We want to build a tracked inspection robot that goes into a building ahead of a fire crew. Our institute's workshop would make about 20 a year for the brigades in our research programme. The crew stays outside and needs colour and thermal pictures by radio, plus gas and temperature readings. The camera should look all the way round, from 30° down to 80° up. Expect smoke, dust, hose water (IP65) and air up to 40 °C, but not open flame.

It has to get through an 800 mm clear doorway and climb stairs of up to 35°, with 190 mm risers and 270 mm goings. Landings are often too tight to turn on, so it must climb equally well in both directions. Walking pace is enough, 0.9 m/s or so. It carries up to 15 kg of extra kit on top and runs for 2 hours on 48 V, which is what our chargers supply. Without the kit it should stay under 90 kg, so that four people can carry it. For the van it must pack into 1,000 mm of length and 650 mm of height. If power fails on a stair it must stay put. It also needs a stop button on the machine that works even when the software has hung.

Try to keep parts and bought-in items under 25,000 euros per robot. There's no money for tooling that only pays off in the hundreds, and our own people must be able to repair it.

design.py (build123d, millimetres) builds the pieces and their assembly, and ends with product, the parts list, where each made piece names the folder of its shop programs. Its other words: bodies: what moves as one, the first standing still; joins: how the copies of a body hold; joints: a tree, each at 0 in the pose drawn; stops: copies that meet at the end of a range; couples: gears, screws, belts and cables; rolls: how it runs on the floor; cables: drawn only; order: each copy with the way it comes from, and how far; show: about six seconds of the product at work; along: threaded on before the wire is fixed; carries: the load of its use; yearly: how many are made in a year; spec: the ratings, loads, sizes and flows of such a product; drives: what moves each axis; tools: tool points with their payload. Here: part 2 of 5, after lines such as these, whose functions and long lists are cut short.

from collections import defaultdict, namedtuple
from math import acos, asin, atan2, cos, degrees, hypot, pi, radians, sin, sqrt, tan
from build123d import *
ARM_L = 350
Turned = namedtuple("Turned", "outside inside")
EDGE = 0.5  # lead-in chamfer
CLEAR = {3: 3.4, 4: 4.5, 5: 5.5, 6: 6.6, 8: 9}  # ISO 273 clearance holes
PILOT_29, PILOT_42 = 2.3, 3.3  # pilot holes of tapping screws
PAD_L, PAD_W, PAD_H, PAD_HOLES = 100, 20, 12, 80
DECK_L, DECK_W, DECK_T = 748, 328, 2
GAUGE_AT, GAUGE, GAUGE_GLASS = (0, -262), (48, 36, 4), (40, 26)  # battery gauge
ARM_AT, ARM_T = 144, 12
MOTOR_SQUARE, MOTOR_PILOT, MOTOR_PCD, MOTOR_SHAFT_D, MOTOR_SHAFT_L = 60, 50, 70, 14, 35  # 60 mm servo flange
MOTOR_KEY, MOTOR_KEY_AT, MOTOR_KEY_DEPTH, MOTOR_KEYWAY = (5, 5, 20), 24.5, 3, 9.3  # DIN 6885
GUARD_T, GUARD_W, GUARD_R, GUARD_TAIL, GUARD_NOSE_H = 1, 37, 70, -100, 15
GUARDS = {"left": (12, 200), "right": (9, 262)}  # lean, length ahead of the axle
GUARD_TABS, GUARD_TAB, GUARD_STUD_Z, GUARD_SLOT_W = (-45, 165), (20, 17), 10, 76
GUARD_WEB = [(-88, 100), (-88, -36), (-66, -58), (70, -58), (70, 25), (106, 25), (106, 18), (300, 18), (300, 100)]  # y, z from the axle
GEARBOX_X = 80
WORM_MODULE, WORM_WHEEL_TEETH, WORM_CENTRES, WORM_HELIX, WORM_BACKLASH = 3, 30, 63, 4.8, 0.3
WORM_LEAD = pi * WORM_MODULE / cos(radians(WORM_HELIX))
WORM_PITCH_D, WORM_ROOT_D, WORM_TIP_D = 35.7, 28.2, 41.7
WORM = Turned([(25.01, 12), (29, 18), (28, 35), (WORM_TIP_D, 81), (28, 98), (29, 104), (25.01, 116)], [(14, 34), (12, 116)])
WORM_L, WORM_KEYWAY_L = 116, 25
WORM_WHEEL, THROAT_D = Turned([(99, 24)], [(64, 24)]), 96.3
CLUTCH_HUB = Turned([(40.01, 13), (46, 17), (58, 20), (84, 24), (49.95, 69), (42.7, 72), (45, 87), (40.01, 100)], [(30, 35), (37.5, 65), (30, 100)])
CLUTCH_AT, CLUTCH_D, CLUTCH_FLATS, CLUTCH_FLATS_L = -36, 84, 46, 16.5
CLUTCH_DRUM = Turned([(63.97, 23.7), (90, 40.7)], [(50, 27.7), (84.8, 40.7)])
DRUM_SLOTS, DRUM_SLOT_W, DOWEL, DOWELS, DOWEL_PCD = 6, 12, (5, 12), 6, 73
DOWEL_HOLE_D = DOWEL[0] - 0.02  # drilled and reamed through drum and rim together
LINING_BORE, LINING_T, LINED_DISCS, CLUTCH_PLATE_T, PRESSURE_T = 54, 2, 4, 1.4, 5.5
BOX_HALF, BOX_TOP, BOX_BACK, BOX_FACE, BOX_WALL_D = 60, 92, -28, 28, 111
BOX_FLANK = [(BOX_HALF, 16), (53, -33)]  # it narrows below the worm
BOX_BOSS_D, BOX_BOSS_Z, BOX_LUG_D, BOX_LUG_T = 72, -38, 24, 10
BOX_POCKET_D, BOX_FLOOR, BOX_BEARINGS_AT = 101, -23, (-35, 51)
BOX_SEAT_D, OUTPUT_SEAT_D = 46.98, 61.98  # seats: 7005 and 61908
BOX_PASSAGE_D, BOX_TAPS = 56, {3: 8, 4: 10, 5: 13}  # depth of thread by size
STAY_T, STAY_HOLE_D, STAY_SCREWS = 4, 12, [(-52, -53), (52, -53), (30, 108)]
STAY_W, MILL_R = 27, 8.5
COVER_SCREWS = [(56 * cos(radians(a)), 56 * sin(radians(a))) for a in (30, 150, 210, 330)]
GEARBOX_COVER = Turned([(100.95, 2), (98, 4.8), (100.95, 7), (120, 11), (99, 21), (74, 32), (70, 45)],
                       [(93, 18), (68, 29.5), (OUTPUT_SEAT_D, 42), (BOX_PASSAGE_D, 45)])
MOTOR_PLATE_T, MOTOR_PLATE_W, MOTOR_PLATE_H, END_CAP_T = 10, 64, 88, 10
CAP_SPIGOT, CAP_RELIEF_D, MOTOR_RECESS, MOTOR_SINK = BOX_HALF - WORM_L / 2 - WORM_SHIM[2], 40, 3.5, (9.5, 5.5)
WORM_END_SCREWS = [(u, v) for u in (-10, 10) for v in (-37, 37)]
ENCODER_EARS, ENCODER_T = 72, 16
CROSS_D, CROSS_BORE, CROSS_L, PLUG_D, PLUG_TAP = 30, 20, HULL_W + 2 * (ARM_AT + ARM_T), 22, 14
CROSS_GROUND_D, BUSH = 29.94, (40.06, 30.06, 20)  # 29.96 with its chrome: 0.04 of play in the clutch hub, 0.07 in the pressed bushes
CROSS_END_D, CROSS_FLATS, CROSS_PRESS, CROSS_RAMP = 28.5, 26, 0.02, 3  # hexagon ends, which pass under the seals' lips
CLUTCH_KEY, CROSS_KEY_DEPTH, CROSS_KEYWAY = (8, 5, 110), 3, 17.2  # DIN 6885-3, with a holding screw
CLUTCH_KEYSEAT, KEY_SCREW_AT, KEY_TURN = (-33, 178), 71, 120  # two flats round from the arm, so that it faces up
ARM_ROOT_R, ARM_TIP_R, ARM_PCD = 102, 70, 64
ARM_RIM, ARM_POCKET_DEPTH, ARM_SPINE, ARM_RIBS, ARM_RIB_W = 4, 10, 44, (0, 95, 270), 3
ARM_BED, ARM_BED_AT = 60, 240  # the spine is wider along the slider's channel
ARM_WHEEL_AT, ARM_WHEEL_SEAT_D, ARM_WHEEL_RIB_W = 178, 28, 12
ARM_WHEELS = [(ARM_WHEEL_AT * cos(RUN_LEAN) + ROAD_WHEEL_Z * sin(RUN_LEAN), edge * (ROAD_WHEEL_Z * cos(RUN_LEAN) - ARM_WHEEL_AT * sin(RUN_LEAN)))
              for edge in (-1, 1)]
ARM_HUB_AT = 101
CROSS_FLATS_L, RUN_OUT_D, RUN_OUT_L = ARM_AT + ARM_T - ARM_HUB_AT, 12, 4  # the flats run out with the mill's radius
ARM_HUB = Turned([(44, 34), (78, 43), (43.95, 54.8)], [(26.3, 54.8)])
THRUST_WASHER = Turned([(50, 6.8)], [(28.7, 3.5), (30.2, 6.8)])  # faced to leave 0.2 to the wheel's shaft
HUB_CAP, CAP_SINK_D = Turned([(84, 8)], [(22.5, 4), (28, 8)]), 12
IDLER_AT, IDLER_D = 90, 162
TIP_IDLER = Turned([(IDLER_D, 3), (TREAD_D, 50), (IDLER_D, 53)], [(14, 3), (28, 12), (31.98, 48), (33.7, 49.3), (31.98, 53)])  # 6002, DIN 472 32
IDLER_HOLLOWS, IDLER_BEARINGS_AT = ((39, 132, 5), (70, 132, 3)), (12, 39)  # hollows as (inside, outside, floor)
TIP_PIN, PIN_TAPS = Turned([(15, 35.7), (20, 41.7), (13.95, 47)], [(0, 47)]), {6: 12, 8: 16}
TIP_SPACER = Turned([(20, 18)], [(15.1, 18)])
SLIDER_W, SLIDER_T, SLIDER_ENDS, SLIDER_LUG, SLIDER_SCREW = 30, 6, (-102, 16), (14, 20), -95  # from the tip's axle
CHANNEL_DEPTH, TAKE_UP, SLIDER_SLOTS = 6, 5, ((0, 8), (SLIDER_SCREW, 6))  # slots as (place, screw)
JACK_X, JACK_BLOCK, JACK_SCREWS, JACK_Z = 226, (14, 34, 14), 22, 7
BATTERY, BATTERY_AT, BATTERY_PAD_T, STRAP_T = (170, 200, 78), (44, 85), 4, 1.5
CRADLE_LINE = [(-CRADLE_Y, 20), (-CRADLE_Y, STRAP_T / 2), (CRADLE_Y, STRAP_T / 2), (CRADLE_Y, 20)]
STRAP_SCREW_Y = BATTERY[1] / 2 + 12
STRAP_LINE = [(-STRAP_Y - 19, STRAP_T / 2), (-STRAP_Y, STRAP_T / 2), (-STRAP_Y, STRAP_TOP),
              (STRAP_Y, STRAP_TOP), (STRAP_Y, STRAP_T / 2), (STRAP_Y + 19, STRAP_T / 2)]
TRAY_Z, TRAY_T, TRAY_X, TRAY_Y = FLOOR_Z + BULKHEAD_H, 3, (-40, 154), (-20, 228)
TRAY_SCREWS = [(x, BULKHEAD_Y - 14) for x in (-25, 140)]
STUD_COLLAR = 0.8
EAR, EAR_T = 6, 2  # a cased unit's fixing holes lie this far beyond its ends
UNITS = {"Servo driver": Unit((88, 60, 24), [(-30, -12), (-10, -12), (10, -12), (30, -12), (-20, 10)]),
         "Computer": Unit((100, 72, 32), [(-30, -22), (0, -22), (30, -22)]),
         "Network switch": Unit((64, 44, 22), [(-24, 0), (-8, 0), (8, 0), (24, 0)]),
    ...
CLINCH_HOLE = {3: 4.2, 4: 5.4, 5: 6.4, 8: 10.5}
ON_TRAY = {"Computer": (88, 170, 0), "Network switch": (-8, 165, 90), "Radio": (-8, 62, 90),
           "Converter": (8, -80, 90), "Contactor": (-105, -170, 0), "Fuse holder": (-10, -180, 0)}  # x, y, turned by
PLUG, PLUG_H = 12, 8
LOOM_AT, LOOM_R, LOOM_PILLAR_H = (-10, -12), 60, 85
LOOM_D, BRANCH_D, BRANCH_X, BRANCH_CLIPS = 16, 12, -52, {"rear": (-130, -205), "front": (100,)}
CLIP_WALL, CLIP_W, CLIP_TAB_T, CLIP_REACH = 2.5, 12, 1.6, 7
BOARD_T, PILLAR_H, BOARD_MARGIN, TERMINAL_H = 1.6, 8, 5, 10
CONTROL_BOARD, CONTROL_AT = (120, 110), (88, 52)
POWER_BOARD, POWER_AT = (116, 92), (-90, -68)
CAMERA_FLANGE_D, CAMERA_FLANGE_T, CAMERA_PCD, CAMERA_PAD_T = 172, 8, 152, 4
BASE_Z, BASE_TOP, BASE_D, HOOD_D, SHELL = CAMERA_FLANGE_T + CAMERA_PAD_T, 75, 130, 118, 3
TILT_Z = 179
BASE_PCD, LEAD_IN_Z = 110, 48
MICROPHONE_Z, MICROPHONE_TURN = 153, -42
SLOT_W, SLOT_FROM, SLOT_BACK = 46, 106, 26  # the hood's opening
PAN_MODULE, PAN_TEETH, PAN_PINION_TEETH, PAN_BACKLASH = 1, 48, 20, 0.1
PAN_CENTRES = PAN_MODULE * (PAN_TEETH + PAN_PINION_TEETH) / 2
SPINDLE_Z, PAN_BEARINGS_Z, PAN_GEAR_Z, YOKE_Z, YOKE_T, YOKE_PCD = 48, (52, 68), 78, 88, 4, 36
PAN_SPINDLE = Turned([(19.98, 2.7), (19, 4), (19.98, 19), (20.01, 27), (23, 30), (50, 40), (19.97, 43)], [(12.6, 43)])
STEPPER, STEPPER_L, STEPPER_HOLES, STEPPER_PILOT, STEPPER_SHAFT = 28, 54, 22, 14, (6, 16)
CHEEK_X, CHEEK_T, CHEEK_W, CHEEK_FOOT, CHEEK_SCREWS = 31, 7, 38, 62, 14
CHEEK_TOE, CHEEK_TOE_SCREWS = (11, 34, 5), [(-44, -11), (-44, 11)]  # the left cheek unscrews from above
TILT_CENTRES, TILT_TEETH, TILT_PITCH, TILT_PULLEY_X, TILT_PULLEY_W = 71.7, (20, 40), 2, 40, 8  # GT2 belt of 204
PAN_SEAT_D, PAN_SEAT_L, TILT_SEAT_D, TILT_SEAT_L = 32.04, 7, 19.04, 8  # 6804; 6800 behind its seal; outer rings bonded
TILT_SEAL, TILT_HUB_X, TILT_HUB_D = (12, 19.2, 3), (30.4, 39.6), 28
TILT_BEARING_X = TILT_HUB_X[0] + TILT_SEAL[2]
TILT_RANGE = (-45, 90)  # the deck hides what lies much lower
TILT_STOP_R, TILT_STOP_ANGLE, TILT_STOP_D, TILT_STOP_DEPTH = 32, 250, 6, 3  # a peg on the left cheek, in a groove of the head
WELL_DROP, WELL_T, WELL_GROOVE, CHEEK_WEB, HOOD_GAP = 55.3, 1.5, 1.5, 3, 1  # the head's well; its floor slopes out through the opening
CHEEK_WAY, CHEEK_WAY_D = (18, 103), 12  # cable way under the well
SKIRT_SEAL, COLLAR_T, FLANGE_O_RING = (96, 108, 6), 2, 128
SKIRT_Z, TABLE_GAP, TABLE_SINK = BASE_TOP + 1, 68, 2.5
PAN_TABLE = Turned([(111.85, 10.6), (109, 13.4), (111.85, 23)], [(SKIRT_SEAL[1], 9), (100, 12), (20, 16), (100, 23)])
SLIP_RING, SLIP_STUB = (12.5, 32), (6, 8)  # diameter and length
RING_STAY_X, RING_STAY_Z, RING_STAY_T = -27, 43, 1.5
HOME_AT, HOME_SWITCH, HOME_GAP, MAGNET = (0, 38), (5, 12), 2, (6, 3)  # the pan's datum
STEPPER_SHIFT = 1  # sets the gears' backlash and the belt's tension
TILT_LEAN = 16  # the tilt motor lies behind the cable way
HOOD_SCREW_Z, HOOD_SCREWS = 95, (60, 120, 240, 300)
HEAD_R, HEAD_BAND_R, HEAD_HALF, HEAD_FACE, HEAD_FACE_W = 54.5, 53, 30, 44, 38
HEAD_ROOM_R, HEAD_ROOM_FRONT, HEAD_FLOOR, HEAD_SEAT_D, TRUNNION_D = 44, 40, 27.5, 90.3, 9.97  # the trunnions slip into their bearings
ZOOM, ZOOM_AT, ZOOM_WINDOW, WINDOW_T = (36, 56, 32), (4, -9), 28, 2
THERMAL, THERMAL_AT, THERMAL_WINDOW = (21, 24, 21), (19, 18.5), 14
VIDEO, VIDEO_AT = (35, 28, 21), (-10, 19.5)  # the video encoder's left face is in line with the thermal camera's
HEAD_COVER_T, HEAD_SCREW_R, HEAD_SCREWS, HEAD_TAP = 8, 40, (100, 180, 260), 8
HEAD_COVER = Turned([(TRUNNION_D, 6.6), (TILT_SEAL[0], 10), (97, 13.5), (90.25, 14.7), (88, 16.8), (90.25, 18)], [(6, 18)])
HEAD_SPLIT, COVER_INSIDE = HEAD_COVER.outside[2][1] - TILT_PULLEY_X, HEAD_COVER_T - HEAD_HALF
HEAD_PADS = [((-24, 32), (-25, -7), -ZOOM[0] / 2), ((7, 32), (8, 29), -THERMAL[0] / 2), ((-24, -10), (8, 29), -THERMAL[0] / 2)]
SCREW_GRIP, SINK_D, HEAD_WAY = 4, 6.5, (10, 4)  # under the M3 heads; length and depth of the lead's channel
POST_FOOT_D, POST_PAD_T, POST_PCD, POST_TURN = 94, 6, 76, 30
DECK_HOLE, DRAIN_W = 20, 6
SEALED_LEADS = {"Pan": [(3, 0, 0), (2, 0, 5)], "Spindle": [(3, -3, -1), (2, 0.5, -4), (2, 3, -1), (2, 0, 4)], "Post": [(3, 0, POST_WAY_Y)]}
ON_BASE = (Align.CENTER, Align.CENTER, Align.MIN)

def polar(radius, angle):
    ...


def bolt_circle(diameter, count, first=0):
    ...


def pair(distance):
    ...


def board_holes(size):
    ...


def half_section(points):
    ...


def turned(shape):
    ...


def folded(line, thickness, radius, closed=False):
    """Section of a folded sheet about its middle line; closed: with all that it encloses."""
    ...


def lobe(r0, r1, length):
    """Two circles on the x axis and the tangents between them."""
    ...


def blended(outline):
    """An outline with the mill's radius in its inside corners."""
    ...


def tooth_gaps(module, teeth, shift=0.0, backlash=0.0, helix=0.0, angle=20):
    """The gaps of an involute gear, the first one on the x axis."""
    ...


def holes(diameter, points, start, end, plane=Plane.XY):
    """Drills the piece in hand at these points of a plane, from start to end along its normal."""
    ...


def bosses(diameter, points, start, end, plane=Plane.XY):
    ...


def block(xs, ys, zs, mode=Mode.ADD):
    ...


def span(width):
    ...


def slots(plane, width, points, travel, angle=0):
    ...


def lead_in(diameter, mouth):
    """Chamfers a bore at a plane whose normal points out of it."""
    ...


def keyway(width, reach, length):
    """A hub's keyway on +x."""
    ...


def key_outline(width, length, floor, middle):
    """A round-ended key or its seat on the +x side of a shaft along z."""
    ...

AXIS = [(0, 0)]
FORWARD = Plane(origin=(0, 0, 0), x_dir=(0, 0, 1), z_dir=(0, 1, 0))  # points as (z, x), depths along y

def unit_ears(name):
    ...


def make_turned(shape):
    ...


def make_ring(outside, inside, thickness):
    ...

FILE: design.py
def make_chain_guard(lean, length):
    """x runs forward under the roof from above the axle; the side wall is y = 0."""
    middle, bend, inboard = GUARD_T / 2, 2 * GUARD_T, -GUARD_W
    roof = inboard + bend, -bend - GUARD_T

    def flap(start, corner, height):
        return folded([(start, middle), (corner, middle), (corner, height)], GUARD_T, GUARD_T)

    with BuildSketch() as skirt:
        Polygon(*GUARD_WEB, align=None)
        with Locations((0, -GUARD_R)):
            SlotCenterToCenter(2 * GUARD_R, GUARD_SLOT_W, rotation=90, mode=Mode.SUBTRACT)
        fillet([v for v in skirt.vertices() if abs(v.Y) > 1], 3)
    with BuildPart() as guard:
        block((GUARD_TAIL, length), roof, (0, GUARD_T))
        extrude(Plane.YZ.offset(GUARD_TAIL) * flap(inboard / 2, inboard + middle, -bend), length - GUARD_TAIL, dir=(1, 0, 0))
        with BuildSketch(Plane.XZ.offset(GUARD_W)):
            add(Pos(0, -GUARD_R) * Rot(0, 0, lean) * skirt.sketch)
            with Locations((GUARD_TAIL, -bend)):
                Rectangle(length - GUARD_TAIL, 3 * GUARD_R, align=(Align.MIN, Align.MAX), mode=Mode.INTERSECT)
        extrude(amount=GUARD_T, dir=(0, 1, 0))
        extrude(Plane.XZ.offset(-roof[1]) * flap(length - bend, length + bend + middle, -GUARD_NOSE_H), roof[1] - roof[0] - GUARD_T, dir=(0, -1, 0))
        for x in GUARD_TABS:
            extrude(Plane.YZ.offset(x) * flap(inboard / 2, -middle, GUARD_TAB[1]), GUARD_TAB[0] / 2, both=True)
        holes(6, [(GUARD_STUD_Z, x) for x in GUARD_TABS], -GUARD_T, 0, FORWARD)
    return guard.part


def make_left_chain_guard():
    return make_chain_guard(*GUARDS["left"])


def make_right_chain_guard():
    with BuildPart() as guard:
        add(make_chain_guard(*GUARDS["right"]))
        mirror(about=Plane.XZ, mode=Mode.REPLACE)
    return guard.part


def make_gearmotor(length):
    """Planetary box, servo motor, brake and encoder behind the flange at z = 0."""
    with BuildPart() as case:
        for start, end in ((0, 12), (58, 82), (length - 62, length - 26)):
            with BuildSketch(Plane.XY.offset(-start)):
                RectangleRounded(MOTOR_SQUARE, MOTOR_SQUARE, 4)
            extrude(amount=start - end)
        bosses(MOTOR_SQUARE - 2, AXIS, 0, -length)
        bosses(MOTOR_PILOT - 0.04, AXIS, 0, 3)
        bosses(14, pair(26), -length, -length - PLUG_H)  # power with brake, and encoder
        holes(MOTOR_SHAFT_D + 0.1, AXIS, -30, 3)
        holes(40.2, AXIS, -30.05, -19.95)
        holes(5, bolt_circle(MOTOR_PCD, 4, 45), -12, 0)
    return case.part


def make_gearmotor_shaft():
    with BuildPart() as shaft:
        bosses(MOTOR_SHAFT_D - 0.02, AXIS, -30, MOTOR_SHAFT_L)
        bosses(40, AXIS, -30, -20)  # planet carrier
        chamfer(shaft.edges().sort_by(Axis.Z)[-1], EDGE)
        extrude(key_outline(MOTOR_KEY[0], MOTOR_KEY[2], MOTOR_SHAFT_D / 2 - MOTOR_KEY_DEPTH, MOTOR_KEY_AT), 5, mode=Mode.SUBTRACT)
    return shaft.part


# ---------------------------------------------------------------- flipper gearbox
def housing_outline():
    edge = [(BOX_HALF, WORM_CENTRES + MOTOR_PLATE_H / 2), *BOX_FLANK]
    with BuildSketch() as outline:
        Polygon(*[(-x, y) for x, y in edge], *edge[::-1], align=None)
        Circle(BOX_WALL_D / 2)
        with Locations((0, BOX_TOP + 20)):
            RectangleRounded(2 * BOX_HALF - 28, 40, 9, mode=Mode.SUBTRACT)
    return outline.sketch


def housing_back():
    """With the three lugs for the torque stay."""
    *feet, (x, y) = STAY_SCREWS
    with BuildSketch() as outline:
        add(housing_outline())
        for foot in feet:
            SlotCenterPoint([v / 2 for v in foot], foot, BOX_LUG_D)
        with Locations((BOX_HALF, y + BOX_LUG_D / 2)):
            RectangleRounded(BOX_HALF - x + BOX_LUG_D / 2, 3 * BOX_LUG_D, BOX_LUG_D / 2, align=Align.MAX)
    return outline.sketch


def make_worm_housing():
    """Filled with 80 g of synthetic worm gear grease; four sealed bearings and the cover's O-ring keep it in."""
    with BuildPart() as housing:
        extrude(Plane.XY.offset(BOX_BACK) * blended(housing_outline()), BOX_FACE - BOX_BACK, dir=(0, 0, 1))
        extrude(Plane.XY.offset(BOX_BACK) * blended(housing_back()), BOX_LUG_T, dir=(0, 0, 1))
        with BuildSketch(Plane.XY.offset(BOX_BOSS_Z)):
            with PolarLocations(0, 2):
                add(lobe(BOX_BOSS_D / 2, 5, ENCODER_EARS / 2))
        extrude(amount=BOX_BACK - BOX_BOSS_Z)
        holes(BOX_POCKET_D, AXIS, BOX_FLOOR, BOX_FACE)
        lead_in(BOX_POCKET_D, Plane.XY.offset(BOX_FACE))
        holes(OUTPUT_SEAT_D, AXIS, BOX_BEARINGS_AT[0], BOX_FLOOR)
        holes(BOX_PASSAGE_D, AXIS, BOX_BOSS_Z, BOX_FLOOR)
        holes(BOX_SEAT_D, [(WORM_CENTRES, 0)], -BOX_HALF, BOX_HALF, Plane.YZ)
        holes(4, COVER_SCREWS, BOX_FACE - BOX_TAPS[4], BOX_FACE)
        holes(3, pair(ENCODER_EARS), BOX_BOSS_Z, BOX_BOSS_Z + BOX_TAPS[3])
        holes(STAY_HOLE_D, STAY_SCREWS, BOX_BACK, BOX_BACK + BOX_LUG_T)
        holes(6, AXIS, WORM_CENTRES, BOX_TOP, FORWARD)  # DIN 71412 grease nipple
        for end in (-1, 1):
            lead_in(BOX_SEAT_D, Plane(origin=(end * BOX_HALF, WORM_CENTRES, 0), z_dir=(end, 0, 0)))
            holes(5, [(WORM_CENTRES + v, u) for u, v in WORM_END_SCREWS], end * (BOX_HALF - BOX_TAPS[5]), end * BOX_HALF, Plane.YZ)
    return housing.part


def make_gearbox_cover():
    with BuildPart() as cover:
        revolve(turned(GEARBOX_COVER), Axis.Z)
        holes(CLEAR[4], COVER_SCREWS, 0, GEARBOX_COVER.outside[3][1])
    return cover.part


def make_motor_plate():
    """Lies on the worm housing at z = 0, with a spigot that holds the worm's bearing."""
    with BuildPart() as plate:
        with BuildSketch():
            RectangleRounded(MOTOR_PLATE_W, MOTOR_PLATE_H, 6)
        extrude(amount=MOTOR_PLATE_T)
        bosses(BOX_SEAT_D - 0.05, AXIS, -CAP_SPIGOT, 0)
        holes(CAP_RELIEF_D, AXIS, -CAP_SPIGOT, MOTOR_PLATE_T)
        holes(MOTOR_PILOT, AXIS, MOTOR_PLATE_T - MOTOR_RECESS, MOTOR_PLATE_T)
        holes(CLEAR[5], WORM_END_SCREWS + bolt_circle(MOTOR_PCD, 4, 45), 0, MOTOR_PLATE_T)
        holes(MOTOR_SINK[0], bolt_circle(MOTOR_PCD, 4, 45), 0, MOTOR_SINK[1])
    return plate.part


def make_worm_cap():
    with BuildPart() as cap:
        with BuildSketch():
            RectangleRounded(2 * BOX_FACE, MOTOR_PLATE_H, 16)
        extrude(amount=END_CAP_T)
        bosses(BOX_SEAT_D - 0.05, AXIS, -CAP_SPIGOT, 0)
        holes(CAP_RELIEF_D, AXIS, -CAP_SPIGOT, CAP_SPIGOT)
        holes(CLEAR[5], WORM_END_SCREWS, 0, END_CAP_T)
    return cap.part


def worm_gap(diameter):
    return WORM_LEAD / 2 + (diameter - WORM_PITCH_D) * tan(radians(20))


def make_worm():
    """One start, right-handed."""
    root, over = WORM_ROOT_D, WORM_TIP_D + 1
    with BuildPart() as groove:
        with BuildLine():
            Helix(WORM_LEAD, WORM_LEAD, WORM_PITCH_D / 2)
        with BuildSketch(Plane.XZ):
            Polygon(*[(d / 2, side * worm_gap(d) / 2) for d, side in ((root, -1), (over, -1), (over, 1), (root, 1))], align=None)
        sweep(is_frenet=True)
    with BuildPart() as worm:
        revolve(turned(WORM), Axis.Z)
        for turn in range(-3, 3):
            with Locations((0, 0, WORM_L / 2 + turn * WORM_LEAD)):
                add(groove.part, mode=Mode.SUBTRACT)
        keyway(MOTOR_KEY[0], MOTOR_KEYWAY, WORM_KEYWAY_L)
    return worm.part


def wheel_gap(z):
    """The gap that the worm's thread rolls out in the wheel, this far from the middle plane."""
    pitch_r, reach = WORM_LEAD * WORM_WHEEL_TEETH / 2 / pi, WORM_TIP_D / 2 + WORM_MODULE / 4

    def thread_flank(x, side):
        height = WORM_CENTRES - x
        return WORM_LEAD * atan2(z, height) / 2 / pi + side * (WORM_LEAD + WORM_BACKLASH - worm_gap(2 * hypot(height, z))) / 2

    def flank(x, side):
        slope = (thread_flank(x + 0.01, side) - thread_flank(x, side)) / 0.01
        touch = (pitch_r - x) / slope
        return Vector(x, touch, z).rotate(Axis.Z, degrees((thread_flank(x, side) - touch) / pitch_r))

    root, tip = WORM_CENTRES - sqrt(reach ** 2 - z ** 2), WORM_WHEEL.outside[0][0] / 2 - EDGE
    left, right = [[flank(x, side) for x in (root, (root + tip) / 2, tip)] for side in (-1, 1)]
    floor = [right[0], Vector(root, right[0].Y, z), Vector(root, left[0].Y, z), left[0]]
    return Wire([Edge.make_three_point_arc(*left), Edge.make_line(left[-1], right[-1]),
                 Edge.make_three_point_arc(*right[::-1]), *map(Edge.make_line, floor, floor[1:])])


def dowel_circle():
    return bolt_circle(DOWEL_PCD, DOWELS, 180 / DOWELS)


def dowel_depth():
    """In the wheel; the other end stays below the drum's floor."""
    return DOWEL[1] + EDGE - (CLUTCH_DRUM.inside[0][1] - CLUTCH_DRUM.outside[0][1])


def make_worm_wheel():
    """Throated, so that the worm bears along lines: 435 MPa at 185 N m and 505 at 250, where ISO 14521 allows this bronze 520."""
    width = WORM_WHEEL.outside[0][1]
    gap = Solid.make_loft([wheel_gap((width + 1) * k / 4) for k in range(-2, 3)])
    with BuildPart() as wheel:
        revolve(turned(WORM_WHEEL), Axis.Z)
        with Locations((0, 0, width / 2)):
            Torus(WORM_CENTRES, WORM_CENTRES - THROAT_D / 2, mode=Mode.SUBTRACT)
            with PolarLocations(0, WORM_WHEEL_TEETH):
                add(gap, mode=Mode.SUBTRACT)
        holes(DOWEL_HOLE_D, dowel_circle(), width - dowel_depth(), width)
    return wheel.part


def make_clutch_hub():
    with BuildPart() as hub:
        revolve(turned(CLUTCH_HUB), Axis.Z)
        with BuildSketch(Plane.XY.offset(CLUTCH_HUB.outside[4][1])):  # six flats drive the steel plates
            Circle(CLUTCH_D / 2)
            add(hexagon(CLUTCH_FLATS), mode=Mode.SUBTRACT)
        extrude(amount=-CLUTCH_FLATS_L, mode=Mode.SUBTRACT)
        keyway(CLUTCH_KEY[0], CROSS_KEYWAY, CLUTCH_HUB.inside[-1][1])
    return hub.part


def make_clutch_drum():
    floor, length = [z for _, z in CLUTCH_DRUM.inside]
    with BuildPart() as drum:
        revolve(turned(CLUTCH_DRUM), Axis.Z)
        with PolarLocations(0, DRUM_SLOTS):
            block((0, CLUTCH_D), span(DRUM_SLOT_W), (floor, length), Mode.SUBTRACT)
        holes(DOWEL_HOLE_D, dowel_circle(), 0, floor)
    return drum.part


def plate_bore():
    with BuildSketch() as bore:
        add(hexagon(CLUTCH_FLATS + 0.25))
        fillet(bore.vertices(), 6)
    return bore.sketch


def make_steel_plate(thickness):
    """Hard, and ground on both faces."""
    with BuildPart() as plate:
        Cylinder(CLUTCH_D / 2, thickness, align=ON_BASE)
        extrude(plate_bore(), thickness, mode=Mode.SUBTRACT)
    return plate.part


def make_clutch_plate():
    return make_steel_plate(CLUTCH_PLATE_T)


def make_pressure_plate():
    return make_steel_plate(PRESSURE_T)


def make_friction_disc():
    """A steel core with lugs, and sintered bronze on each face."""
    with BuildPart() as disc:
        with PolarLocations(0, DRUM_SLOTS):
            block((0, CLUTCH_D), span(DRUM_SLOT_W - 0.3), (0, LINING_T))
        Cylinder(CLUTCH_D / 2, LINING_T, align=ON_BASE)
        add(make_ring(CLUTCH_DRUM.outside[1][0], LINING_BORE, LINING_T), mode=Mode.INTERSECT)
    return disc.part


def make_disc_spring(outside, inside, thickness, height):
    """At its fitted height."""
    with BuildPart() as spring:
        revolve(half_section([(outside / 2, 0), (outside / 2, thickness), (inside / 2, height), (inside / 2, height - thickness)]), Axis.Z)
    return spring.part


def make_grease_nipple():
    with BuildPart() as nipple:
        revolve(solid_of([(1.5, 9.5), (3.2, 7.5), (2.2, 5), (3, 3), (3, -5)]), Axis.Z)
        extrude(hexagon(7), 3)
    return nipple.part


def make_encoder():
    with BuildPart() as case:
        Cylinder(30, ENCODER_T, align=ON_BASE)
        with BuildSketch():
            SlotCenterToCenter(ENCODER_EARS, 10)
        extrude(amount=EAR_T)
        bosses(10, [(ENCODER_T / 2, 0)], 0, 38, FORWARD)
        holes(36.1, AXIS, 0, ENCODER_T)
        holes(CLEAR[3], pair(ENCODER_EARS), 0, EAR_T)
    return case.part


def make_collar(outside, length, screw_d, screw_at):
    with BuildPart() as collar:
        revolve(turned(Turned(outside, [(CROSS_D, length)])), Axis.Z)
        holes(screw_d, [(0, screw_at)], 0, CROSS_D, Plane.YZ)
    return collar.part


# ---------------------------------------------------------------- flipper
def cross_keyseat():
    """Length and middle; it is long, so that the key slides into the closed gearbox from the side."""
    return CLUTCH_KEYSEAT[1] - CLUTCH_KEYSEAT[0], sum(CLUTCH_KEYSEAT) / 2 - GEARBOX_X


def cross_end():
    """(diameter, distance from the end): a lead-in for the arm's hub, and another for bush and seal."""
    stub = CROSS_FLATS_L + RUN_OUT_L
    return [(CROSS_FLATS - 1, 0), (CROSS_END_D, CROSS_RAMP), (CROSS_END_D, stub), (CROSS_GROUND_D, stub + CROSS_RAMP)]


def make_cross_shaft():
    half = [(d / 2, CROSS_L / 2 - depth) for d, depth in [(CROSS_BORE, 0), *cross_end()]]
    length, middle = cross_keyseat()
    with BuildPart() as shaft:
        revolve(half_section(half + [(r, -z) for r, z in half[::-1]]), Axis.Z)
        for end in (-1, 1):
            with BuildSketch(*[Plane.YZ.rotated((0, 0, turn)) for turn in range(0, 360, 60)]):
                with Locations(((CROSS_FLATS + CROSS_PRESS + RUN_OUT_D) / 2, end * CROSS_L / 2)):
                    SlotCenterToCenter(2 * CROSS_FLATS_L, RUN_OUT_D, rotation=90)
            extrude(amount=CROSS_D / 2, both=True, mode=Mode.SUBTRACT)
            holes(PLUG_D, AXIS, end * (CROSS_L / 2 - PLUG_TAP), end * CROSS_L / 2)  # M22 x 1.5 for DIN 908
        extrude(key_outline(CLUTCH_KEY[0], length, CROSS_D / 2 - CROSS_KEY_DEPTH, middle), 5, mode=Mode.SUBTRACT)
        holes(3, [(0, KEY_SCREW_AT - GEARBOX_X)], 0, CROSS_D, Plane.YZ)
    return shaft.part


def make_clutch_key():
    with BuildPart() as key:
        add(make_key(*CLUTCH_KEY))
        holes(CLEAR[3], [(0, KEY_SCREW_AT - CLUTCH_KEYSEAT[0] - CLUTCH_KEY[2] / 2)], 0, CLUTCH_KEY[1], Plane.YZ)
    return key.part


def make_thrust_washer():
    return make_turned(THRUST_WASHER)


def arm_pockets():
    with BuildSketch() as pockets:
        add(lobe(ARM_ROOT_R - ARM_RIM, ARM_TIP_R - ARM_RIM, ARM_L))
        Circle(ARM_PCD / 2 + 10, mode=Mode.SUBTRACT)
        for start, end, width in ((0, ARM_L, ARM_SPINE), (ARM_BED_AT, ARM_L + SLIDER_ENDS[1] + 2 * TAKE_UP, ARM_BED), (0, 2 * ARM_L, ARM_RIB_W)):
            with Locations((start, 0)):
                Rectangle(end - start, width, align=(Align.MIN, Align.CENTER), mode=Mode.SUBTRACT)
        with Locations(*[(x, 0) for x in ARM_RIBS]):
            Rectangle(ARM_RIB_W, 2 * ARM_ROOT_R, mode=Mode.SUBTRACT)
        with Locations(*ARM_WHEELS):
            Rectangle(ARM_WHEEL_RIB_W, ARM_ROOT_R, mode=Mode.SUBTRACT)
            Circle(ARM_WHEEL_SEAT_D / 2, mode=Mode.SUBTRACT)
        offset(amount=-MILL_R)
        offset(amount=MILL_R)
    return pockets.sketch


def slider_channel():
    with BuildSketch() as channel:
        with Locations((ARM_L + sum(SLIDER_ENDS) / 2, 0)):
            RectangleRounded(SLIDER_ENDS[1] - SLIDER_ENDS[0] + 2 * TAKE_UP, SLIDER_W + 0.3, 5.5)
    return channel.sketch


def make_arm_plate():
    """Its inboard face is z = 0. Both strands together cock the idler by 0.55 degrees at the rated pull and by 1.1 at the peak;
    its flanges stand above the track's back and keep it on."""
    with BuildPart() as plate:
        with BuildSketch():
            add(lobe(ARM_ROOT_R, ARM_TIP_R, ARM_L))
            for x, size in SLIDER_SLOTS:
                with Locations((ARM_L + x, 0)):
                    SlotCenterToCenter(2 * TAKE_UP, CLEAR[size], mode=Mode.SUBTRACT)
        extrude(amount=ARM_T)
        extrude(arm_pockets(), ARM_POCKET_DEPTH, dir=(0, 0, 1), mode=Mode.SUBTRACT)
        extrude(slider_channel(), CHANNEL_DEPTH, mode=Mode.SUBTRACT)
        holes(ARM_HUB.outside[0][0], AXIS, 0, ARM_T)
        holes(CLEAR[6], bolt_circle(ARM_PCD, 6, 30), 0, ARM_T)
        holes(CLEAR[5], [(JACK_X, y) for y in span(JACK_SCREWS)], 0, ARM_T)
        holes(8, ARM_WHEELS, 0, ARM_T)
    return plate.part


def make_arm_hub():
    with BuildPart() as hub:
        revolve(turned(ARM_HUB), Axis.Z)
        extrude(hexagon(CROSS_FLATS), ARM_HUB.inside[0][1], mode=Mode.SUBTRACT)
        holes(6, bolt_circle(ARM_PCD, 6, 30), 0, ARM_AT - ARM_HUB_AT)
    return hub.part


def make_hub_cap():
    thickness = HUB_CAP.outside[0][1]
    with BuildPart() as cap:
        revolve(turned(HUB_CAP), Axis.Z)
        holes(CLEAR[6], bolt_circle(ARM_PCD, 6, 30), 0, thickness)
        holes(CAP_SINK_D, bolt_circle(ARM_PCD, 6, 30), thickness / 2, thickness)
    return cap.part


def make_tip_idler():
    with BuildPart() as idler:
        revolve(turned(TIP_IDLER), Axis.Z)
        for hub_d, rim_d, floor in IDLER_HOLLOWS:
            with BuildSketch(Plane.XY.offset(floor)):
                Circle(rim_d / 2)
                Circle(hub_d / 2, mode=Mode.SUBTRACT)
            extrude(amount=IDLER_D, mode=Mode.SUBTRACT)
    return idler.part


def make_tip_pin():
    length = TIP_PIN.outside[-1][1]
    with BuildPart() as pin:
        revolve(turned(TIP_PIN), Axis.Z)
        holes(6, AXIS, 0, PIN_TAPS[6])
        holes(8, AXIS, length - PIN_TAPS[8], length)
    return pin.part


def make_tip_spacer():
    return make_turned(TIP_SPACER)


def make_slider():
    """Its back, which lies in the arm's channel, is z = 0."""
    tail, nose = SLIDER_ENDS
    with BuildPart() as slider:
        with BuildSketch():
            with Locations(((tail + nose) / 2, 0)):
                RectangleRounded(nose - tail, SLIDER_W, 5.5)
        extrude(amount=SLIDER_LUG[1])
        block((tail + SLIDER_LUG[0], nose), span(SLIDER_W), (SLIDER_T, SLIDER_LUG[1]), Mode.SUBTRACT)
        holes(14, AXIS, 0, SLIDER_T)
        holes(6, [(SLIDER_SCREW, 0)], 0, SLIDER_LUG[1])
    return slider.part


def make_jack_block():
    with BuildPart() as jack:
        Box(*JACK_BLOCK, align=ON_BASE)
        holes(5, [(0, y) for y in span(JACK_SCREWS)], 0, JACK_BLOCK[2])
        holes(6, [(0, JACK_Z)], *span(JACK_BLOCK[0]), Plane.YZ)
    return jack.part

# ---------------------------------------------------------------- electrics
def tray_nuts():
    """The tray's clinch nuts by size."""
    ears = [(Pos(x, y) * Rot(0, 0, turn) * Pos(*ear)).position for name, (x, y, turn) in ON_TRAY.items() for ear in unit_ears(name)]
    pillars = [(x + u, y + v) for size, (x, y) in ((CONTROL_BOARD, CONTROL_AT), (POWER_BOARD, POWER_AT)) for u, v in board_holes(size)]
    return {4: [(p.X, p.Y) for p in ears] + [(LOOM_AT[0], LOOM_AT[1] + clip_eye(LOOM_D)[0])], 3: pillars}


def make_tray():
    with BuildPart() as tray:
        with BuildSketch() as outline:
            with PolarLocations(0, 2), Locations((TRAY_X[0], TRAY_Y[0])):
                Rectangle(TRAY_X[1] - TRAY_X[0], TRAY_Y[1] - TRAY_Y[0], align=Align.MIN)
            fillet(outline.vertices(), 6)
            for size, at in ((CONTROL_BOARD, CONTROL_AT), (POWER_BOARD, POWER_AT), (UNITS["Computer"].size, ON_TRAY["Computer"])):
                with Locations(at[:2]):
                    RectangleRounded(size[0] - 26, size[1] - 20, 10, mode=Mode.SUBTRACT)
        extrude(amount=TRAY_T)
        with PolarLocations(0, 2):
            holes(CLEAR[4], TRAY_SCREWS, 0, TRAY_T)
        for size, points in tray_nuts().items():
            holes(CLINCH_HOLE[size], points, 0, TRAY_T)
    return tray.part


def make_battery_strap():
    with BuildPart() as strap:
        extrude(Plane.YZ * folded(STRAP_LINE, STRAP_T, STRAP_T), PAD_L / 2, both=True)
        holes(CLEAR[6], [(x, y) for x in span(PAD_HOLES) for y in span(2 * STRAP_SCREW_Y)], 0, STRAP_T)
        with BuildSketch():
            RectangleRounded(PAD_L - 40, BATTERY[1] - 30, 10)
        extrude(amount=BATTERY[2], mode=Mode.SUBTRACT)
    return strap.part


def make_battery_cradle():
    with BuildPart() as cradle:
        extrude(Plane.YZ * folded(CRADLE_LINE, STRAP_T, STRAP_T), BATTERY[1] / 2 - 6, both=True)
        with BuildSketch():
            RectangleRounded(BATTERY[1] - 50, BATTERY[0] - 50, 6)
        extrude(amount=STRAP_T, mode=Mode.SUBTRACT)
    return cradle.part


def make_battery_pad():
    with BuildPart() as pad:
        with BuildSketch():
            RectangleRounded(BATTERY[0] - 12, BATTERY[1] - 12, 6)
            RectangleRounded(BATTERY[0] - 50, BATTERY[1] - 50, 6, mode=Mode.SUBTRACT)
        extrude(amount=BATTERY_PAD_T)
    return pad.part


BATTERY_PLUGS = {"plus": (-40, 40), "minus": (-15, 40), "charge plus": (50, 40), "charge minus": (72, 40)}  # y, z on its left side


def make_battery():
    with BuildPart() as battery:
        Box(*BATTERY, align=ON_BASE)
        fillet(battery.edges(), 4)
        bosses(14, BATTERY_PLUGS.values(), 0, -BATTERY[0] / 2 - PLUG_H, Plane.YZ)
    return battery.part


def make_unit(name):
    """A cased unit with two fixing ears and its sockets on top."""
    (length, width, height), plugs = UNITS[name]
    with BuildPart() as unit:
        Box(length, width, height, align=ON_BASE)
        fillet(unit.edges().filter_by(Axis.Z), 3)
        Box(length + 4 * EAR, width - 8, EAR_T, align=ON_BASE)
        holes(CLEAR[4], unit_ears(name), 0, EAR_T)
        holes(6, unit_ears(name), 0, STUD_COLLAR + 0.1)
        with Locations(*[(x, y, height) for x, y in plugs]):
            Box(PLUG, PLUG, PLUG_H, align=ON_BASE)
    return unit.part


def make_board(size):
    with BuildPart() as board:
        Box(*size, BOARD_T, align=ON_BASE)
        holes(3.2, board_holes(size), 0, BOARD_T)
    return board.part


def make_control_board():
    return make_board(CONTROL_BOARD)


def make_power_board():
    return make_board(POWER_BOARD)


def make_pillar(d, flats, height):
    with BuildPart() as pillar:
        extrude(hexagon(flats), height)
        bosses(d, AXIS, -d - 2, 0)
        holes(d, AXIS, height - 2 * d, height)
    return pillar.part


def clip_eye(bore):
    """x, z of a cable clip's eye, from its screw."""
    return bore / 2 + CLIP_WALL + CLIP_REACH, bore / 2 + CLIP_WALL


def make_clip(bore):
    x, z = clip_eye(bore)
    with BuildPart() as clip:
        block((-CLIP_W / 2, x), span(CLIP_W), (0, CLIP_TAB_T))
        bosses(2 * z, [(z, x)], *span(CLIP_W), FORWARD)
        holes(bore, [(z, x)], *span(CLIP_W), FORWARD)
        holes(CLEAR[4], AXIS, 0, CLIP_TAB_T)
        holes(6, AXIS, 0, STUD_COLLAR + 0.1)
    return clip.part


# Panel fittings: (r, z) from the top down; the panel's outer face is z = 0.
FITTINGS = {"Main switch": [(12, 18), (14, 16), (14, 0), (11, 0), (11, -14), (10, -14), (10, -44)],
            "Start button": [(6, 2.5), (6, 1.5), (7, 1.5), (7, 2), (9, 1), (9, 0), (8, 0), (8, -14), (7, -14), (7, -28)],
            "Stop button": [(6, 26), (12, 24.5), (14, 22), (14, 17), (9, 14), (9, 8), (14, 7), (14, 0), (11, 0), (11, -14), (10, -14), (10, -32)],
            "Battery gauge": [(11, 0), (11, -14), (9, -14), (9, -18)],
            "Charging socket": [(12, 12), (13, 11), (13, 3), (15, 3), (15, 0), (11, 0), (11, -14), (9, -14), (9, -22)],
            "Breather": [(5, 10), (7.5, 8), (7.5, 5), (6, 5), (6, 3.5), (8, 3.5), (8, 0), (6, 0), (6, -10)],
            "Antenna socket": [(7, 16), (8, 15), (8, 6), (10, 6), (10, 3), (14, 2), (14, 0), (8, 0), (8, -12), (4, -12), (4, -20)],
            "Microphone": [(9, 3), (11, 2), (11, 0), (5, 0), (5, -4)],
            "Gas sensor": [(14, 50), (17, 47), (17, 0), (13.4, 0), (13.4, -8)],
            "Grommet": [(5, 8), (10, 4), (11, 0), (6, 0), (6, -6)]}
ANTENNA_FOOT, ANTENNA_RING_Z, ANTENNA_HAT_Z, ANTENNA_H = 16, 72, 214, 238


def solid_of(points):
    return half_section([(0, points[0][1]), *points, (0, points[-1][1])])


def make_fitting(name):
    with BuildPart() as fitting:
        revolve(solid_of(FITTINGS[name]), Axis.Z)
        if name == "Main switch":
            block(span(6), span(24), (18, 24))
        if name == "Battery gauge":
            with BuildSketch():
                RectangleRounded(*GAUGE[:2], 2)
            extrude(amount=GAUGE[2])
            block(*map(span, GAUGE_GLASS), (GAUGE[2] - EDGE, GAUGE[2]), Mode.SUBTRACT)
        if name == "Grommet":
            holes(3, AXIS, -10, 10)
        if name == "Antenna socket":
            holes(8, AXIS, ANTENNA_FOOT - 10, ANTENNA_FOOT)
    return fitting.part


def make_cable_seal(name):
    """Pressed into the deck from below; the deck's top is z = 0."""
    plug, under = DECK_HOLE / 2 + 0.75, -DECK_T
    with BuildPart() as seal:
        revolve(solid_of([(plug - 1.2, 2), (plug, 0.5), (plug, under), (plug + 3, under), (plug + 3, under - 2)]), Axis.Z)
        for d, *spot in SEALED_LEADS[name]:
            holes(d, [spot], under - 2, 2)
    return seal.part


def make_antenna():
    with BuildPart() as antenna:
        revolve(solid_of([(3, ANTENNA_H), (3, ANTENNA_H - 8), (1.5, ANTENNA_H - 9), (1.5, 124), (4.5, 120), (4.5, ANTENNA_RING_Z - 6),
                          (5.5, ANTENNA_RING_Z - 6), (5.5, ANTENNA_FOOT), (4, ANTENNA_FOOT), (4, ANTENNA_FOOT - 8)]), Axis.Z)
        with BuildSketch(Plane.XY.offset(ANTENNA_HAT_Z)):  # capacity hat
            Circle(17)
            Circle(14.5, mode=Mode.SUBTRACT)
            Rectangle(31, 2)
            Rectangle(2, 31)
        extrude(amount=2)
    return antenna.part


def make_gland():
    with BuildPart() as gland:
        revolve(solid_of([(6, 22), (8.3, 16), (8.3, 5.5), (6, 5.5), (6, -8)]), Axis.Z)
        extrude(hexagon(15), 3.5)
        holes(6.5, AXIS, -8, 16)
        holes(3, AXIS, 16, 22)  # closed on its cable
    return gland.part


# ---------------------------------------------------------------- camera
def radial(angle, z):
    """A plane through the axis whose normal points outward at that angle."""
    return Plane(origin=(0, 0, z), x_dir=(0, 0, 1), z_dir=(*polar(1, angle), 0))


def make_camera_flange():
    with BuildPart() as flange:
        Cylinder(CAMERA_FLANGE_D / 2, CAMERA_FLANGE_T, align=ON_BASE)
        fillet(flange.edges().sort_by(Axis.Z)[-1], 3)
        holes(BASE_PCD - 20, AXIS, 0, CAMERA_FLANGE_T)
        holes(CLEAR[5], bolt_circle(CAMERA_PCD, 4, 45), 0, CAMERA_FLANGE_T)
        holes(CLEAR[4], bolt_circle(BASE_PCD, 4, 45), 0, CAMERA_FLANGE_T)
        holes(9.5, bolt_circle(BASE_PCD, 4, 45), 0, CAMERA_FLANGE_T / 2)
        add(make_ring(FLANGE_O_RING + 5.6, FLANGE_O_RING, 1.5), mode=Mode.SUBTRACT)  # O-ring groove
    return flange.part


def make_camera_pad():
    with BuildPart() as pad:
        add(make_ring(BASE_D + 2, BASE_PCD - 16, CAMERA_PAD_T))
        holes(CLEAR[4], bolt_circle(BASE_PCD, 4, 45), 0, CAMERA_PAD_T)
    return pad.part


def stepper_openings():
    return (STEPPER_PILOT + 0.3, [0]), (CLEAR[3], span(STEPPER_HOLES))


def make_camera_base():
    foot, top, roof = BASE_D / 2, HOOD_D / 2 + 1, BASE_TOP - 4
    with BuildPart() as base:
        revolve(half_section([(0, BASE_TOP), (top - 1, BASE_TOP), (top, BASE_TOP - 2), (top, 36), (foot, BASE_Z + 5), (foot, BASE_Z),
                              (top - SHELL, BASE_Z), (top - SHELL, roof), (0, roof)]), Axis.Z)
        bosses(11, bolt_circle(BASE_PCD, 4, 45), BASE_Z, BASE_Z + 16)
        holes(PILOT_42, bolt_circle(BASE_PCD, 4, 45), BASE_Z, BASE_Z + 16)
        bosses(38, AXIS, PAN_BEARINGS_Z[0], roof)
        holes(29, AXIS, BASE_Z, BASE_TOP)
        for z in PAN_BEARINGS_Z:
            holes(PAN_SEAT_D, AXIS, z, z + PAN_SEAT_L)
        for width, offsets in stepper_openings():
            extrude(slots(Plane.XY.offset(roof), width, [(PAN_CENTRES, y) for y in offsets], STEPPER_SHIFT), BASE_TOP - roof, mode=Mode.SUBTRACT)
        with Locations((0, 0, BASE_TOP)):  # the skirt seal's collar
            add(make_ring(SKIRT_SEAL[0], SKIRT_SEAL[0] - 2 * COLLAR_T, SKIRT_SEAL[2] + 1))
        bosses(10, [HOME_AT], BASE_TOP, YOKE_Z - HOME_GAP)
        holes(HOME_SWITCH[0] + 0.2, [HOME_AT], roof, YOKE_Z)
        bosses(9, [(RING_STAY_X, 0)], RING_STAY_Z + RING_STAY_T, roof)
        holes(PILOT_29, [(RING_STAY_X, 0)], RING_STAY_Z, RING_STAY_Z + 12)
        bosses(24, AXIS, top - SHELL - 2, top + 1, radial(-90, LEAD_IN_Z))
        holes(12, AXIS, top - 8, top + 1, radial(-90, LEAD_IN_Z))
    return base.part


def make_pan_spindle():
    gear_from, length = PAN_GEAR_Z - SPINDLE_Z, YOKE_Z - SPINDLE_Z
    with BuildPart() as spindle:
        revolve(turned(PAN_SPINDLE), Axis.Z)
        extrude(tooth_gaps(PAN_MODULE, PAN_TEETH, backlash=PAN_BACKLASH), length, mode=Mode.SUBTRACT)
        holes(3, pair(YOKE_PCD), gear_from, length)
    return spindle.part


def d_section(diameter):
    """A shaft or bore with a flat."""
    with BuildSketch() as section:
        Circle(diameter / 2)
        with Locations((-diameter / 10, 0)):
            Rectangle(diameter, 2 * diameter, mode=Mode.INTERSECT)
    return section.sketch


def make_pan_pinion():
    with BuildPart() as pinion:
        Cylinder(PAN_MODULE * (PAN_PINION_TEETH + 2) / 2, 8, align=ON_BASE)
        extrude(Rot(0, 0, 180 / PAN_PINION_TEETH) * tooth_gaps(PAN_MODULE, PAN_PINION_TEETH, backlash=PAN_BACKLASH), 8, mode=Mode.SUBTRACT)
        extrude(d_section(STEPPER_SHAFT[0] + 0.05), 8, mode=Mode.SUBTRACT)
    return pinion.part


def make_stepper():
    with BuildPart() as case:
        bosses(STEPPER, AXIS, 0, -24)
        with BuildSketch(Plane.XY.offset(-24)):
            RectangleRounded(STEPPER + 0.2, STEPPER + 0.2, 3)
        extrude(amount=24 - STEPPER_L)
        bosses(STEPPER_PILOT, AXIS, 0, 2)
        holes(STEPPER_SHAFT[0] + 0.1, AXIS, -12, 2)
        holes(16.2, AXIS, -12.05, -7.95)
        holes(3, pair(STEPPER_HOLES), -7, 0)
    return case.part


def make_stepper_shaft():
    diameter, length = STEPPER_SHAFT
    with BuildPart() as shaft:
        bosses(diameter, AXIS, -12, 5)
        bosses(16, AXIS, -12, -8)  # planet carrier
        extrude(d_section(diameter), length)
    return shaft.part


def hood_room(gap):
    """The inside of the hood, less a gap."""
    radius = HOOD_D / 2 - SHELL - gap
    with BuildPart() as room:
        with BuildSketch(Plane.XZ):
            with BuildLine():
                Polyline((radius, TILT_Z), (radius, BASE_TOP), (0, BASE_TOP), (0, TILT_Z + radius))
                CenterArc((0, TILT_Z), radius, 0, 90)
            make_face()
        revolve(axis=Axis.Z)
    return room.part


WELL = Pos(0, 0, TILT_Z) * Rot(-TILT_LEAN, 0, 0) * Pos(0, 0, -WELL_DROP - WELL_T)  # the underside of the well's floor


def cheek_blank():
    """A wall of the head's well: what gets in by the hood's opening stays between the two cheeks."""
    floor, axis = YOKE_Z + YOKE_T, [(0, TILT_Z)]
    with BuildPart() as cheek:
        with Locations(WELL):
            block((CHEEK_X, CHEEK_X + CHEEK_WEB), span(2 * HOOD_D), (-CHEEK_WEB, 2 * HOOD_D))
        add(hood_room(HOOD_GAP), mode=Mode.INTERSECT)
        with BuildSketch(Plane.YZ.offset(CHEEK_X)):
            edge = [(CHEEK_FOOT / 2, floor), (CHEEK_FOOT / 2, floor + 40), (CHEEK_W / 2, TILT_Z)]
            Polygon(*edge, *[(-y, z) for y, z in edge[::-1]], align=None)
        extrude(amount=CHEEK_T)
        bosses(CHEEK_W, axis, CHEEK_X, CHEEK_X + CHEEK_T, Plane.YZ)
        bosses(TILT_HUB_D, axis, *TILT_HUB_X, Plane.YZ)
        holes(TILT_SEAT_D, axis, TILT_HUB_X[0], TILT_HUB_X[0] + TILT_SEAT_L, Plane.YZ)
        holes(16, axis, *TILT_HUB_X, Plane.YZ)
        holes(CHEEK_WAY_D, [CHEEK_WAY], *TILT_HUB_X, Plane.YZ)
        with Locations(WELL):
            block((0, CHEEK_X + WELL_GROOVE), span(2 * HOOD_D), (-0.15, WELL_T + 0.15), Mode.SUBTRACT)
    return cheek.part


def make_yoke_cheek():
    """The right one, which carries the tilt motor."""
    with BuildPart() as cheek:
        add(cheek_blank())
        holes(PILOT_29, cheek_screws(), YOKE_Z, YOKE_Z + YOKE_T + 10)
        for width, offsets in stepper_openings():
            spots = [on_tilt_belt(TILT_CENTRES + u) for u in offsets]
            extrude(slots(Plane.YZ.offset(CHEEK_X), width, spots, STEPPER_SHIFT, 90 - TILT_LEAN), CHEEK_T, mode=Mode.SUBTRACT)
    return cheek.part


def make_stop_cheek():
    """The left one, which slides off its trunnion and frees the head; the tilt finds its datum against this peg."""
    with BuildPart() as cheek:
        add(cheek_blank())
        mirror(about=Plane.YZ, mode=Mode.REPLACE)
        floor = YOKE_Z + YOKE_T
        block((-CHEEK_X - CHEEK_T - CHEEK_TOE[0], -CHEEK_X), span(CHEEK_TOE[1]), (floor, floor + CHEEK_TOE[2]))
        holes(CLEAR[3], CHEEK_TOE_SCREWS, floor, floor + CHEEK_TOE[2])
        with Locations((0, 0, TILT_Z)):
            bosses(TILT_STOP_D, [polar(TILT_STOP_R, TILT_STOP_ANGLE)], -CHEEK_X, TILT_STOP_DEPTH - EDGE - HEAD_HALF, Plane.YZ)
    return cheek.part


def make_well_floor():
    radius, lean = HOOD_D / 2 - SHELL - HOOD_GAP, radians(TILT_LEAN)
    with BuildPart() as floor:
        with BuildSketch():
            with Locations((0, (WELL_DROP + WELL_T / 2) * tan(lean))):
                with PolarLocations(radius / cos(lean) - radius * cos(lean), 2, 90):
                    Circle(radius * cos(lean))
                Rectangle(2 * (CHEEK_X + WELL_GROOVE), 2 * HOOD_D, mode=Mode.INTERSECT)
        extrude(amount=WELL_T)
    return floor.part


def make_well_seal():
    """Runs round the edges of both cheeks and of the floor; at its free thickness."""
    with BuildPart() as seal:
        with Locations(WELL):
            block(span(2 * (CHEEK_X + CHEEK_WEB)), span(2 * HOOD_D), (WELL_T - CHEEK_WEB, 2 * HOOD_D))
            block(span(2 * CHEEK_X), span(2 * HOOD_D), (WELL_T, 2 * HOOD_D), Mode.SUBTRACT)
        add(hood_room(-HOOD_GAP / 2), mode=Mode.INTERSECT)
        add(hood_room(HOOD_GAP), mode=Mode.SUBTRACT)
    return seal.part


def make_skirt_seal():
    """Stretched by 2% on to the base's collar; its lip runs in the table's skirt."""
    r, lip, width = SKIRT_SEAL[0] / 2, SKIRT_SEAL[1] / 2, SKIRT_SEAL[2]
    with BuildPart() as seal:
        revolve(half_section([(r - 1, 0), (r + 2, 0), (r + 2, width - 1.5), (lip - 2.2, width - 1.5), (lip - 1, 2.5), (lip, 2.5), (lip, 3.5),
                              (lip - 1.5, width), (r - 1, width)]), Axis.Z)
    return seal.part


def make_slip_ring():
    with BuildPart() as case:
        bosses(SLIP_RING[0], AXIS, 0, SLIP_RING[1])
        holes(SLIP_STUB[0] + 0.1, AXIS, 0, 20)
        holes(9.1, AXIS, 3.95, 20.05)
    return case.part


def make_slip_ring_rotor():
    with BuildPart() as rotor:
        extrude(d_section(SLIP_STUB[0]), -SLIP_STUB[1])
        bosses(SLIP_STUB[0], AXIS, 0, 4)
        bosses(9, AXIS, 4, 20)
    return rotor.part


def make_ring_stay():
    """Keeps the slip ring's rotor from turning."""
    with BuildPart() as stay:
        extrude(slots(Plane.XY, 12, [(RING_STAY_X / 2, 0)], -RING_STAY_X), RING_STAY_T)
        extrude(d_section(SLIP_STUB[0] + 0.2), RING_STAY_T, mode=Mode.SUBTRACT)
        holes(CLEAR[3], [(RING_STAY_X, 0)], 0, RING_STAY_T)
    return stay.part


def on_tilt_belt(distance):
    """y, z of a point on the line from the tilt axis to its motor."""
    return -distance * sin(radians(TILT_LEAN)), TILT_Z - distance * cos(radians(TILT_LEAN))


def cheek_screws():
    return [(CHEEK_X + CHEEK_T / 2, y) for y in span(CHEEK_SCREWS)]


def make_pan_table():
    top, rim = YOKE_Z + YOKE_T, PAN_TABLE.inside[-1][0] / 2
    with BuildPart() as table:
        revolve(Pos(0, 0, SKIRT_Z) * turned(PAN_TABLE), Axis.Z)
        block(span(HOOD_D), span(TABLE_GAP), (top, TILT_Z), Mode.SUBTRACT)
        for angle in HOOD_SCREWS:
            holes(3, AXIS, rim - 1, HOOD_D / 2, radial(angle, HOOD_SCREW_Z))
        holes(MAGNET[0] + 0.2, [HOME_AT], YOKE_Z, YOKE_Z + MAGNET[1])
        holes(CLEAR[3], pair(YOKE_PCD) + cheek_screws(), YOKE_Z, top)
        holes(SINK_D, cheek_screws(), YOKE_Z, YOKE_Z + TABLE_SINK)
        holes(3, CHEEK_TOE_SCREWS, YOKE_Z, top)
    return table.part


# Head, cover and modules: x forward, y upward, z along the tilt axis to the right.
def head_screws():
    return [polar(HEAD_SCREW_R, angle) for angle in HEAD_SCREWS]


def module_screws():
    return ([(ZOOM_AT[0] + u, ZOOM_AT[1] - 8) for u in span(40)], [(THERMAL_AT[0] + u, THERMAL_AT[1]) for u in span(14)],
            [(VIDEO_AT[0] - 7, VIDEO_AT[1] - 1 + v) for v in span(10)])


def head_room():
    with BuildSketch() as room:
        Circle(HEAD_ROOM_R)
        with Locations((HEAD_ROOM_FRONT, 0)):
            Rectangle(HEAD_R, 2 * HEAD_R, align=(Align.MIN, Align.CENTER), mode=Mode.SUBTRACT)
        with Locations(*head_screws()):
            Circle(4.5, mode=Mode.SUBTRACT)
        offset(amount=-MILL_R)
        offset(amount=MILL_R)
    return room.sketch


def head_windows():
    return (ZOOM_WINDOW, ZOOM_AT[1]), (THERMAL_WINDOW, THERMAL_AT[1])


def make_camera_head():
    with BuildPart() as head:
        Sphere(HEAD_R)
        with Locations((0, 0, HEAD_SPLIT)):
            Cylinder(HEAD_BAND_R, HEAD_HALF - HEAD_SPLIT, align=ON_BASE, mode=Mode.INTERSECT)
        block((HEAD_FACE, HEAD_R), span(2 * HEAD_R), span(HEAD_FACE_W), Mode.SUBTRACT)
        extrude(Plane.XY.offset(HEAD_FLOOR) * head_room(), 2 * HEAD_HALF, dir=(0, 0, -1), mode=Mode.SUBTRACT)
        holes(HEAD_SEAT_D, AXIS, HEAD_SPLIT, COVER_INSIDE)
        lead_in(HEAD_SEAT_D, Plane(origin=(0, 0, HEAD_SPLIT), z_dir=(0, 0, -1)))
        holes(3, head_screws(), COVER_INSIDE, COVER_INSIDE + HEAD_TAP)
        bosses(TILT_SEAL[0], AXIS, HEAD_HALF, TILT_BEARING_X)
        bosses(TRUNNION_D, AXIS, TILT_BEARING_X, TILT_PULLEY_X + TILT_PULLEY_W)
        chamfer(head.edges().sort_by(Axis.Z)[-1], EDGE)
        block((0.4 * TRUNNION_D, TRUNNION_D), span(TRUNNION_D), (TILT_PULLEY_X, TILT_PULLEY_X + TILT_PULLEY_W), Mode.SUBTRACT)
        for window, y in head_windows():
            holes(window - 4, [(y, 0)], 0, HEAD_FACE, Plane.YZ)
            holes(window + 0.6, [(y, 0)], HEAD_FACE - WINDOW_T, HEAD_FACE, Plane.YZ)
    return head.part


def stop_groove():
    """Its ends meet the peg."""
    play = degrees(0.3 / TILT_STOP_R)
    with BuildSketch() as groove:
        with BuildLine(mode=Mode.PRIVATE):
            path = CenterArc((0, 0), TILT_STOP_R, TILT_STOP_ANGLE - TILT_RANGE[1] + play, TILT_RANGE[1] - TILT_RANGE[0] - 2 * play)
        SlotArc(path, TILT_STOP_D + 0.6)
    return groove.sketch


def make_head_cover():
    length, depth = HEAD_WAY
    with BuildPart() as cover:
        revolve(Pos(0, 0, -TILT_PULLEY_X) * turned(HEAD_COVER), Axis.Z)
        Sphere(HEAD_R, mode=Mode.INTERSECT)
        extrude(Plane.XY.offset(-HEAD_HALF) * stop_groove(), TILT_STOP_DEPTH, dir=(0, 0, 1), mode=Mode.SUBTRACT)
        extrude(slots(Plane.XY.offset(COVER_INSIDE), HEAD_COVER.inside[0][0] + 1, [(0, length / 2)], length, 90), -depth, mode=Mode.SUBTRACT)
        for xs, ys, face in HEAD_PADS:
            block(xs, ys, (COVER_INSIDE, face))
        for points, face in cover_screws():
            holes(CLEAR[3], points, -HEAD_HALF, face)
            holes(SINK_D, points, -HEAD_HALF, face - SCREW_GRIP)
    return cover.part


def cover_screws():
    """Each set with the face that it clamps: the three modules, then the head."""
    return [*zip(module_screws(), [face for *_, face in HEAD_PADS]), (head_screws(), COVER_INSIDE)]


def make_camera_module(size, at, number, window=0):
    screws, face = cover_screws()[number]
    with BuildPart() as module:
        front = at[0] + size[1] / 2
        block((front - size[1], front), [at[1] + v for v in span(size[2])], (face, face + size[0]))
        if window:
            bosses(window - 4, [(at[1], 0)], front, front + 4, Plane.YZ)
        holes(3, screws, face, face + 6)
    return module.part


def tilt_radius(teeth):
    return teeth * TILT_PITCH / 2 / pi - 0.25


def make_tilt_pulley(teeth, bore):
    outside = 2 * tilt_radius(teeth)
    with BuildPart() as pulley:
        revolve(turned(Turned([(outside + 3, 0.8), (outside, 7.2), (outside + 3, 8)], [(0, 8)])), Axis.Z)
        holes(1.1, bolt_circle(outside - 0.4, teeth), 0.8, 7.2)
        extrude(d_section(bore), TILT_PULLEY_W, mode=Mode.SUBTRACT)
        holes(3, [(0, TILT_PULLEY_W / 2)], 0, outside, Plane.YZ)
    return pulley.part


def make_tilt_belt():
    small, large = map(tilt_radius, TILT_TEETH)
    with BuildPart() as belt:
        extrude(lobe(large + 0.8, small + 0.8, TILT_CENTRES), 3, both=True)
        extrude(lobe(large, small, TILT_CENTRES), 3, both=True, mode=Mode.SUBTRACT)
    return belt.part


def make_camera_hood():
    radius, skirt = HOOD_D / 2, SKIRT_Z
    with BuildPart() as hood:
        with BuildSketch(Plane.XZ):
            with BuildLine():
                for r in (radius, radius - SHELL):
                    Line((r, skirt), (r, TILT_Z))
                    CenterArc((0, TILT_Z), r, 0, 90)
                Line((radius, skirt), (radius - SHELL, skirt))
                Line((0, TILT_Z + radius), (0, TILT_Z + radius - SHELL))
            make_face()
        revolve(axis=Axis.Z)
        lead_in(HOOD_D - 2 * SHELL, Plane(origin=(0, 0, skirt), z_dir=(0, 0, -1)))
        with BuildSketch(FORWARD.offset(-SLOT_BACK)):
            with Locations((SLOT_FROM + HOOD_D, 0)):
                RectangleRounded(2 * HOOD_D, SLOT_W, 10)
        extrude(amount=HOOD_D, mode=Mode.SUBTRACT)
        for angle in HOOD_SCREWS:
            holes(CLEAR[3], AXIS, radius - 5, radius, radial(angle, HOOD_SCREW_Z))
        bosses(24, AXIS, radius - 2, radius + 0.5, radial(MICROPHONE_TURN, MICROPHONE_Z))
        holes(10.2, AXIS, radius - 5, radius + 1, radial(MICROPHONE_TURN, MICROPHONE_Z))
    return hood.part


# ---------------------------------------------------------------- sensor post
def make_post_pad():
    with BuildPart() as pad:
        add(make_ring(POST_FOOT_D, 30, POST_PAD_T))
        holes(CLEAR[4], bolt_circle(POST_PCD, 3), 0, POST_PAD_T)
        block(span(DRAIN_W), (0, POST_FOOT_D), (0, POST_PAD_T), Mode.SUBTRACT)  # drain
    return pad.part
